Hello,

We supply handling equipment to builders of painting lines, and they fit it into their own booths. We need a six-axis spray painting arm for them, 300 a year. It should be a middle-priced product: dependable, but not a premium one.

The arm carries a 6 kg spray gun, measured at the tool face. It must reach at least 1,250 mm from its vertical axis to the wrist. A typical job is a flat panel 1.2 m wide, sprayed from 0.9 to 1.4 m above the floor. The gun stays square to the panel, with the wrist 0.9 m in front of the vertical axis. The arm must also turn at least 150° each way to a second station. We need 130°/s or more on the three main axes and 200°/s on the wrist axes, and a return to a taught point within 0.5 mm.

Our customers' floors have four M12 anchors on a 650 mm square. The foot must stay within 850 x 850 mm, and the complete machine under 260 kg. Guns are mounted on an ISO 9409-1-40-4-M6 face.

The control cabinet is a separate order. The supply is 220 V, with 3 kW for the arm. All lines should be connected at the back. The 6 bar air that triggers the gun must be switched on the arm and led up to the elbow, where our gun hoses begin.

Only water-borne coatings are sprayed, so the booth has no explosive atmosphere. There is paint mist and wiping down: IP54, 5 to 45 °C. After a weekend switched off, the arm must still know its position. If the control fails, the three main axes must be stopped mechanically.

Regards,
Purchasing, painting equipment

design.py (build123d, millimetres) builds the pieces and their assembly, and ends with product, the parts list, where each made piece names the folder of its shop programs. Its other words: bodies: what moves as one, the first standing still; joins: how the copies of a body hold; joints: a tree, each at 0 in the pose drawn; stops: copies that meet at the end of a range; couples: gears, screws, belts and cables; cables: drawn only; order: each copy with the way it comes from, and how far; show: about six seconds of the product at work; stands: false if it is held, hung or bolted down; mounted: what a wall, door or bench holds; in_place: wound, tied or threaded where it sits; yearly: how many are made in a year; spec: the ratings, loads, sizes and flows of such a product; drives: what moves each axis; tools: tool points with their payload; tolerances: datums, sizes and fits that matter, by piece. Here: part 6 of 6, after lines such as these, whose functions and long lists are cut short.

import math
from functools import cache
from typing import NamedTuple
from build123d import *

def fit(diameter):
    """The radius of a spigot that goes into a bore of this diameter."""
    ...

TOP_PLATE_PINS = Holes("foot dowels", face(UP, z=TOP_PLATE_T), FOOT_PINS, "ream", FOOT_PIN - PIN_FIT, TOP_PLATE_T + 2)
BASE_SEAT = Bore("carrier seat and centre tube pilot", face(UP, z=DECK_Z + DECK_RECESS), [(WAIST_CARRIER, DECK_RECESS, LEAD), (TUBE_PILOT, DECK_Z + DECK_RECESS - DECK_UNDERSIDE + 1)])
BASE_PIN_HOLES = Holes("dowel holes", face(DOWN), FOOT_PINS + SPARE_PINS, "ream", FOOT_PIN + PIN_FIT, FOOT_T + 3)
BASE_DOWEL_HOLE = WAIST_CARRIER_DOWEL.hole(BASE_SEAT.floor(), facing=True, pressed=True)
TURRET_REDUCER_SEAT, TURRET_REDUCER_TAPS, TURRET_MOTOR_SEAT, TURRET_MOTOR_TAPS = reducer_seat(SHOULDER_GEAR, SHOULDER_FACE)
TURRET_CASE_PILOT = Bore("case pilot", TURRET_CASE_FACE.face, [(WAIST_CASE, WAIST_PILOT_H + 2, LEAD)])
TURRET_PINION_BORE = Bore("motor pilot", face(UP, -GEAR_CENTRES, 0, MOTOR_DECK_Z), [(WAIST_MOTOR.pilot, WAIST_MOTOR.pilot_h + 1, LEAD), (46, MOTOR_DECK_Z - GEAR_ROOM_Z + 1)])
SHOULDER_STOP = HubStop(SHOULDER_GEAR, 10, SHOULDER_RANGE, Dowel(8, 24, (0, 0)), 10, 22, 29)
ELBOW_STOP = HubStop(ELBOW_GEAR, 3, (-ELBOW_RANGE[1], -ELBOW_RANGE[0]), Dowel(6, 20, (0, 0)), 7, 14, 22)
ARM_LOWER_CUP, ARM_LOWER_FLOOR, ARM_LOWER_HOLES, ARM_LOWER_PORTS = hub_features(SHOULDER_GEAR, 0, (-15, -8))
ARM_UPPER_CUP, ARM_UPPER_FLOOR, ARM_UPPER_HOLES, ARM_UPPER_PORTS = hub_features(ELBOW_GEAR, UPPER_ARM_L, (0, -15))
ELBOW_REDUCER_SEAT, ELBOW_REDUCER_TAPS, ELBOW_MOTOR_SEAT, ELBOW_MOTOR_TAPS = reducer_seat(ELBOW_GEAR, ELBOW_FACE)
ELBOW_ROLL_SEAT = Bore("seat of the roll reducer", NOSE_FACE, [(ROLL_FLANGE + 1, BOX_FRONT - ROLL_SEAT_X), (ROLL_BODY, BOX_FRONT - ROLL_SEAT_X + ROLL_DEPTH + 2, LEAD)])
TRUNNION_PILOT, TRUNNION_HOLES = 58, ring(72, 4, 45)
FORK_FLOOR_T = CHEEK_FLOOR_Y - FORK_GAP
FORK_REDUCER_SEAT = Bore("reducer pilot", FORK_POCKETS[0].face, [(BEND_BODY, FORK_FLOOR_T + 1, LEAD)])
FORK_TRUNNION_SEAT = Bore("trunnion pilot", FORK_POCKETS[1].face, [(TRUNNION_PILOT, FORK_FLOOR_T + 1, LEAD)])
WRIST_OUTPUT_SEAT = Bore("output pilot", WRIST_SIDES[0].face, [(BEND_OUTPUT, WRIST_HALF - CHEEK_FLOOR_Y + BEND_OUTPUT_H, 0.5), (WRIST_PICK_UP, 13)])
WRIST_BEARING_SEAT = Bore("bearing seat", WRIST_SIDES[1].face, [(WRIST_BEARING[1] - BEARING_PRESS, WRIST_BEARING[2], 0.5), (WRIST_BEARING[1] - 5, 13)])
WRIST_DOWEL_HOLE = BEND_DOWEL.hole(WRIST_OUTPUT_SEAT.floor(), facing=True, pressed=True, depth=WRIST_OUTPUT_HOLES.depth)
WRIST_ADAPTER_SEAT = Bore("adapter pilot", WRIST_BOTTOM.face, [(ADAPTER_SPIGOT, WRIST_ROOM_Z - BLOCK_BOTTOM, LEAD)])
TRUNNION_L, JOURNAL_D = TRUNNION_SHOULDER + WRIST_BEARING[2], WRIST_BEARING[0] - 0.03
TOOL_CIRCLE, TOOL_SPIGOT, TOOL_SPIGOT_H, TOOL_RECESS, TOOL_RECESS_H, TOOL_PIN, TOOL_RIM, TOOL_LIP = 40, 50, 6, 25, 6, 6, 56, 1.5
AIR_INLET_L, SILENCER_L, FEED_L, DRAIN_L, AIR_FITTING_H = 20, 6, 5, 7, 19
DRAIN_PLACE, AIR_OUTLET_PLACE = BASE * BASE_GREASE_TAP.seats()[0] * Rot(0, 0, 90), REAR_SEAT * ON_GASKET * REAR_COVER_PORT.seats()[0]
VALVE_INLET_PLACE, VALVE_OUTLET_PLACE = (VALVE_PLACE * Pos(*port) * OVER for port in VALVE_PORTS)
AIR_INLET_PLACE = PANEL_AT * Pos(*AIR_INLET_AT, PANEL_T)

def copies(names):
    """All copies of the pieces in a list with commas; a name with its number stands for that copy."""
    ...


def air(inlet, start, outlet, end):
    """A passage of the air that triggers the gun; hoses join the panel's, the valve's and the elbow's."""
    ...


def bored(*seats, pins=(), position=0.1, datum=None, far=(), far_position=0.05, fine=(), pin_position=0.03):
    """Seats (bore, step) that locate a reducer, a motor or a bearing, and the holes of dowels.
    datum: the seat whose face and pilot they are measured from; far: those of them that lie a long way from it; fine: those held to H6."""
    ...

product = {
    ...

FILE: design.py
    "tolerances": {
        "Top plate": bored(pins=[TOP_PLATE_PINS], far=[TOP_PLATE_PINS]),
        "Base": bored((BASE_SEAT, 0), (BASE_SEAT, 1), pins=[BASE_PIN_HOLES, BASE_DOWEL_HOLE], position=0.05, pin_position=0.05),
        "Turret": bored((TURRET_CASE_PILOT, 0), (TURRET_PINION_BORE, 0), (TURRET_REDUCER_SEAT, 0), (TURRET_MOTOR_SEAT, 1), position=0.03, datum=TURRET_REDUCER_SEAT,
                        far=[TURRET_CASE_PILOT, TURRET_PINION_BORE], far_position=0.1),  # the shoulder motor's pilot is ground
        "Upper arm": bored((ARM_LOWER_CUP, 2), (ARM_UPPER_CUP, 2), position=0.15),  # the controller is calibrated to the measured distance of the two
        "Elbow housing": bored((ELBOW_REDUCER_SEAT, 0), (ELBOW_MOTOR_SEAT, 1), (ELBOW_ROLL_SEAT, 1), position=0.03, datum=ELBOW_REDUCER_SEAT),
        # Axis 5: the trunnion is set to the bearing within 0.04, the play of its pilot and of the reducer's, against 0.02 for the fork's seats and its own journal.
        # What turns with the wrist is 0.01 off between its two seats, where the journal floats by 0.015.
        "Fork": bored((FORK_REDUCER_SEAT, 0), (FORK_TRUNNION_SEAT, 0), position=0.02, datum=FORK_REDUCER_SEAT),
        "Wrist body": bored((WRIST_OUTPUT_SEAT, 0), (WRIST_BEARING_SEAT, 0), (WRIST_ADAPTER_SEAT, 0), pins=[WRIST_DOWEL_HOLE], position=0.02, datum=WRIST_OUTPUT_SEAT,
                            far=[WRIST_ADAPTER_SEAT], fine=[WRIST_OUTPUT_SEAT, WRIST_BEARING_SEAT]),
        "Trunnion": {"general": "ISO 2768-mK", "datums": [[0, TRUNNION_PILOT / 2 + 5, 0], [0, fit(TRUNNION_PILOT), FORK_FLOOR_T / 2]],
                     "features": [{"at": [0, fit(TRUNNION_PILOT), FORK_FLOOR_T / 2], "size": "js7"}, {"at": [0, JOURNAL_D / 2, TRUNNION_L - 3], "size": "js5", "position": 0.02, "ra": 0.8}]},
        "Shoulder stop dog": bored(pins=[SHOULDER_STOP.dog_dowel_holes()], pin_position=0.02),
        "Elbow stop dog": bored(pins=[ELBOW_STOP.dog_dowel_holes()], pin_position=0.02),
    },
    "stands": False,
    "mounted": copies("Floor plate, Anchor stud"),
    # The plain arm, with no purge: for water-borne coatings only, not for flammable vapour or powder.
    "spec": {"grams": 231000, "volts": 220, "watts": 3000, "ip": 54, "celsius": [5, 45], "mates": [["Tool flange-1", f"PCD {TOOL_CIRCLE}"]],
             "flows": [*[air(place, AIR_FITTING_H - 1, place, 1 - AIR_INLET_L) for place in (AIR_INLET_PLACE, AIR_OUTLET_PLACE)],
                       air(VALVE_INLET_PLACE, AIR_FITTING_H - 1, VALVE_OUTLET_PLACE, AIR_FITTING_H - 1)]},
}
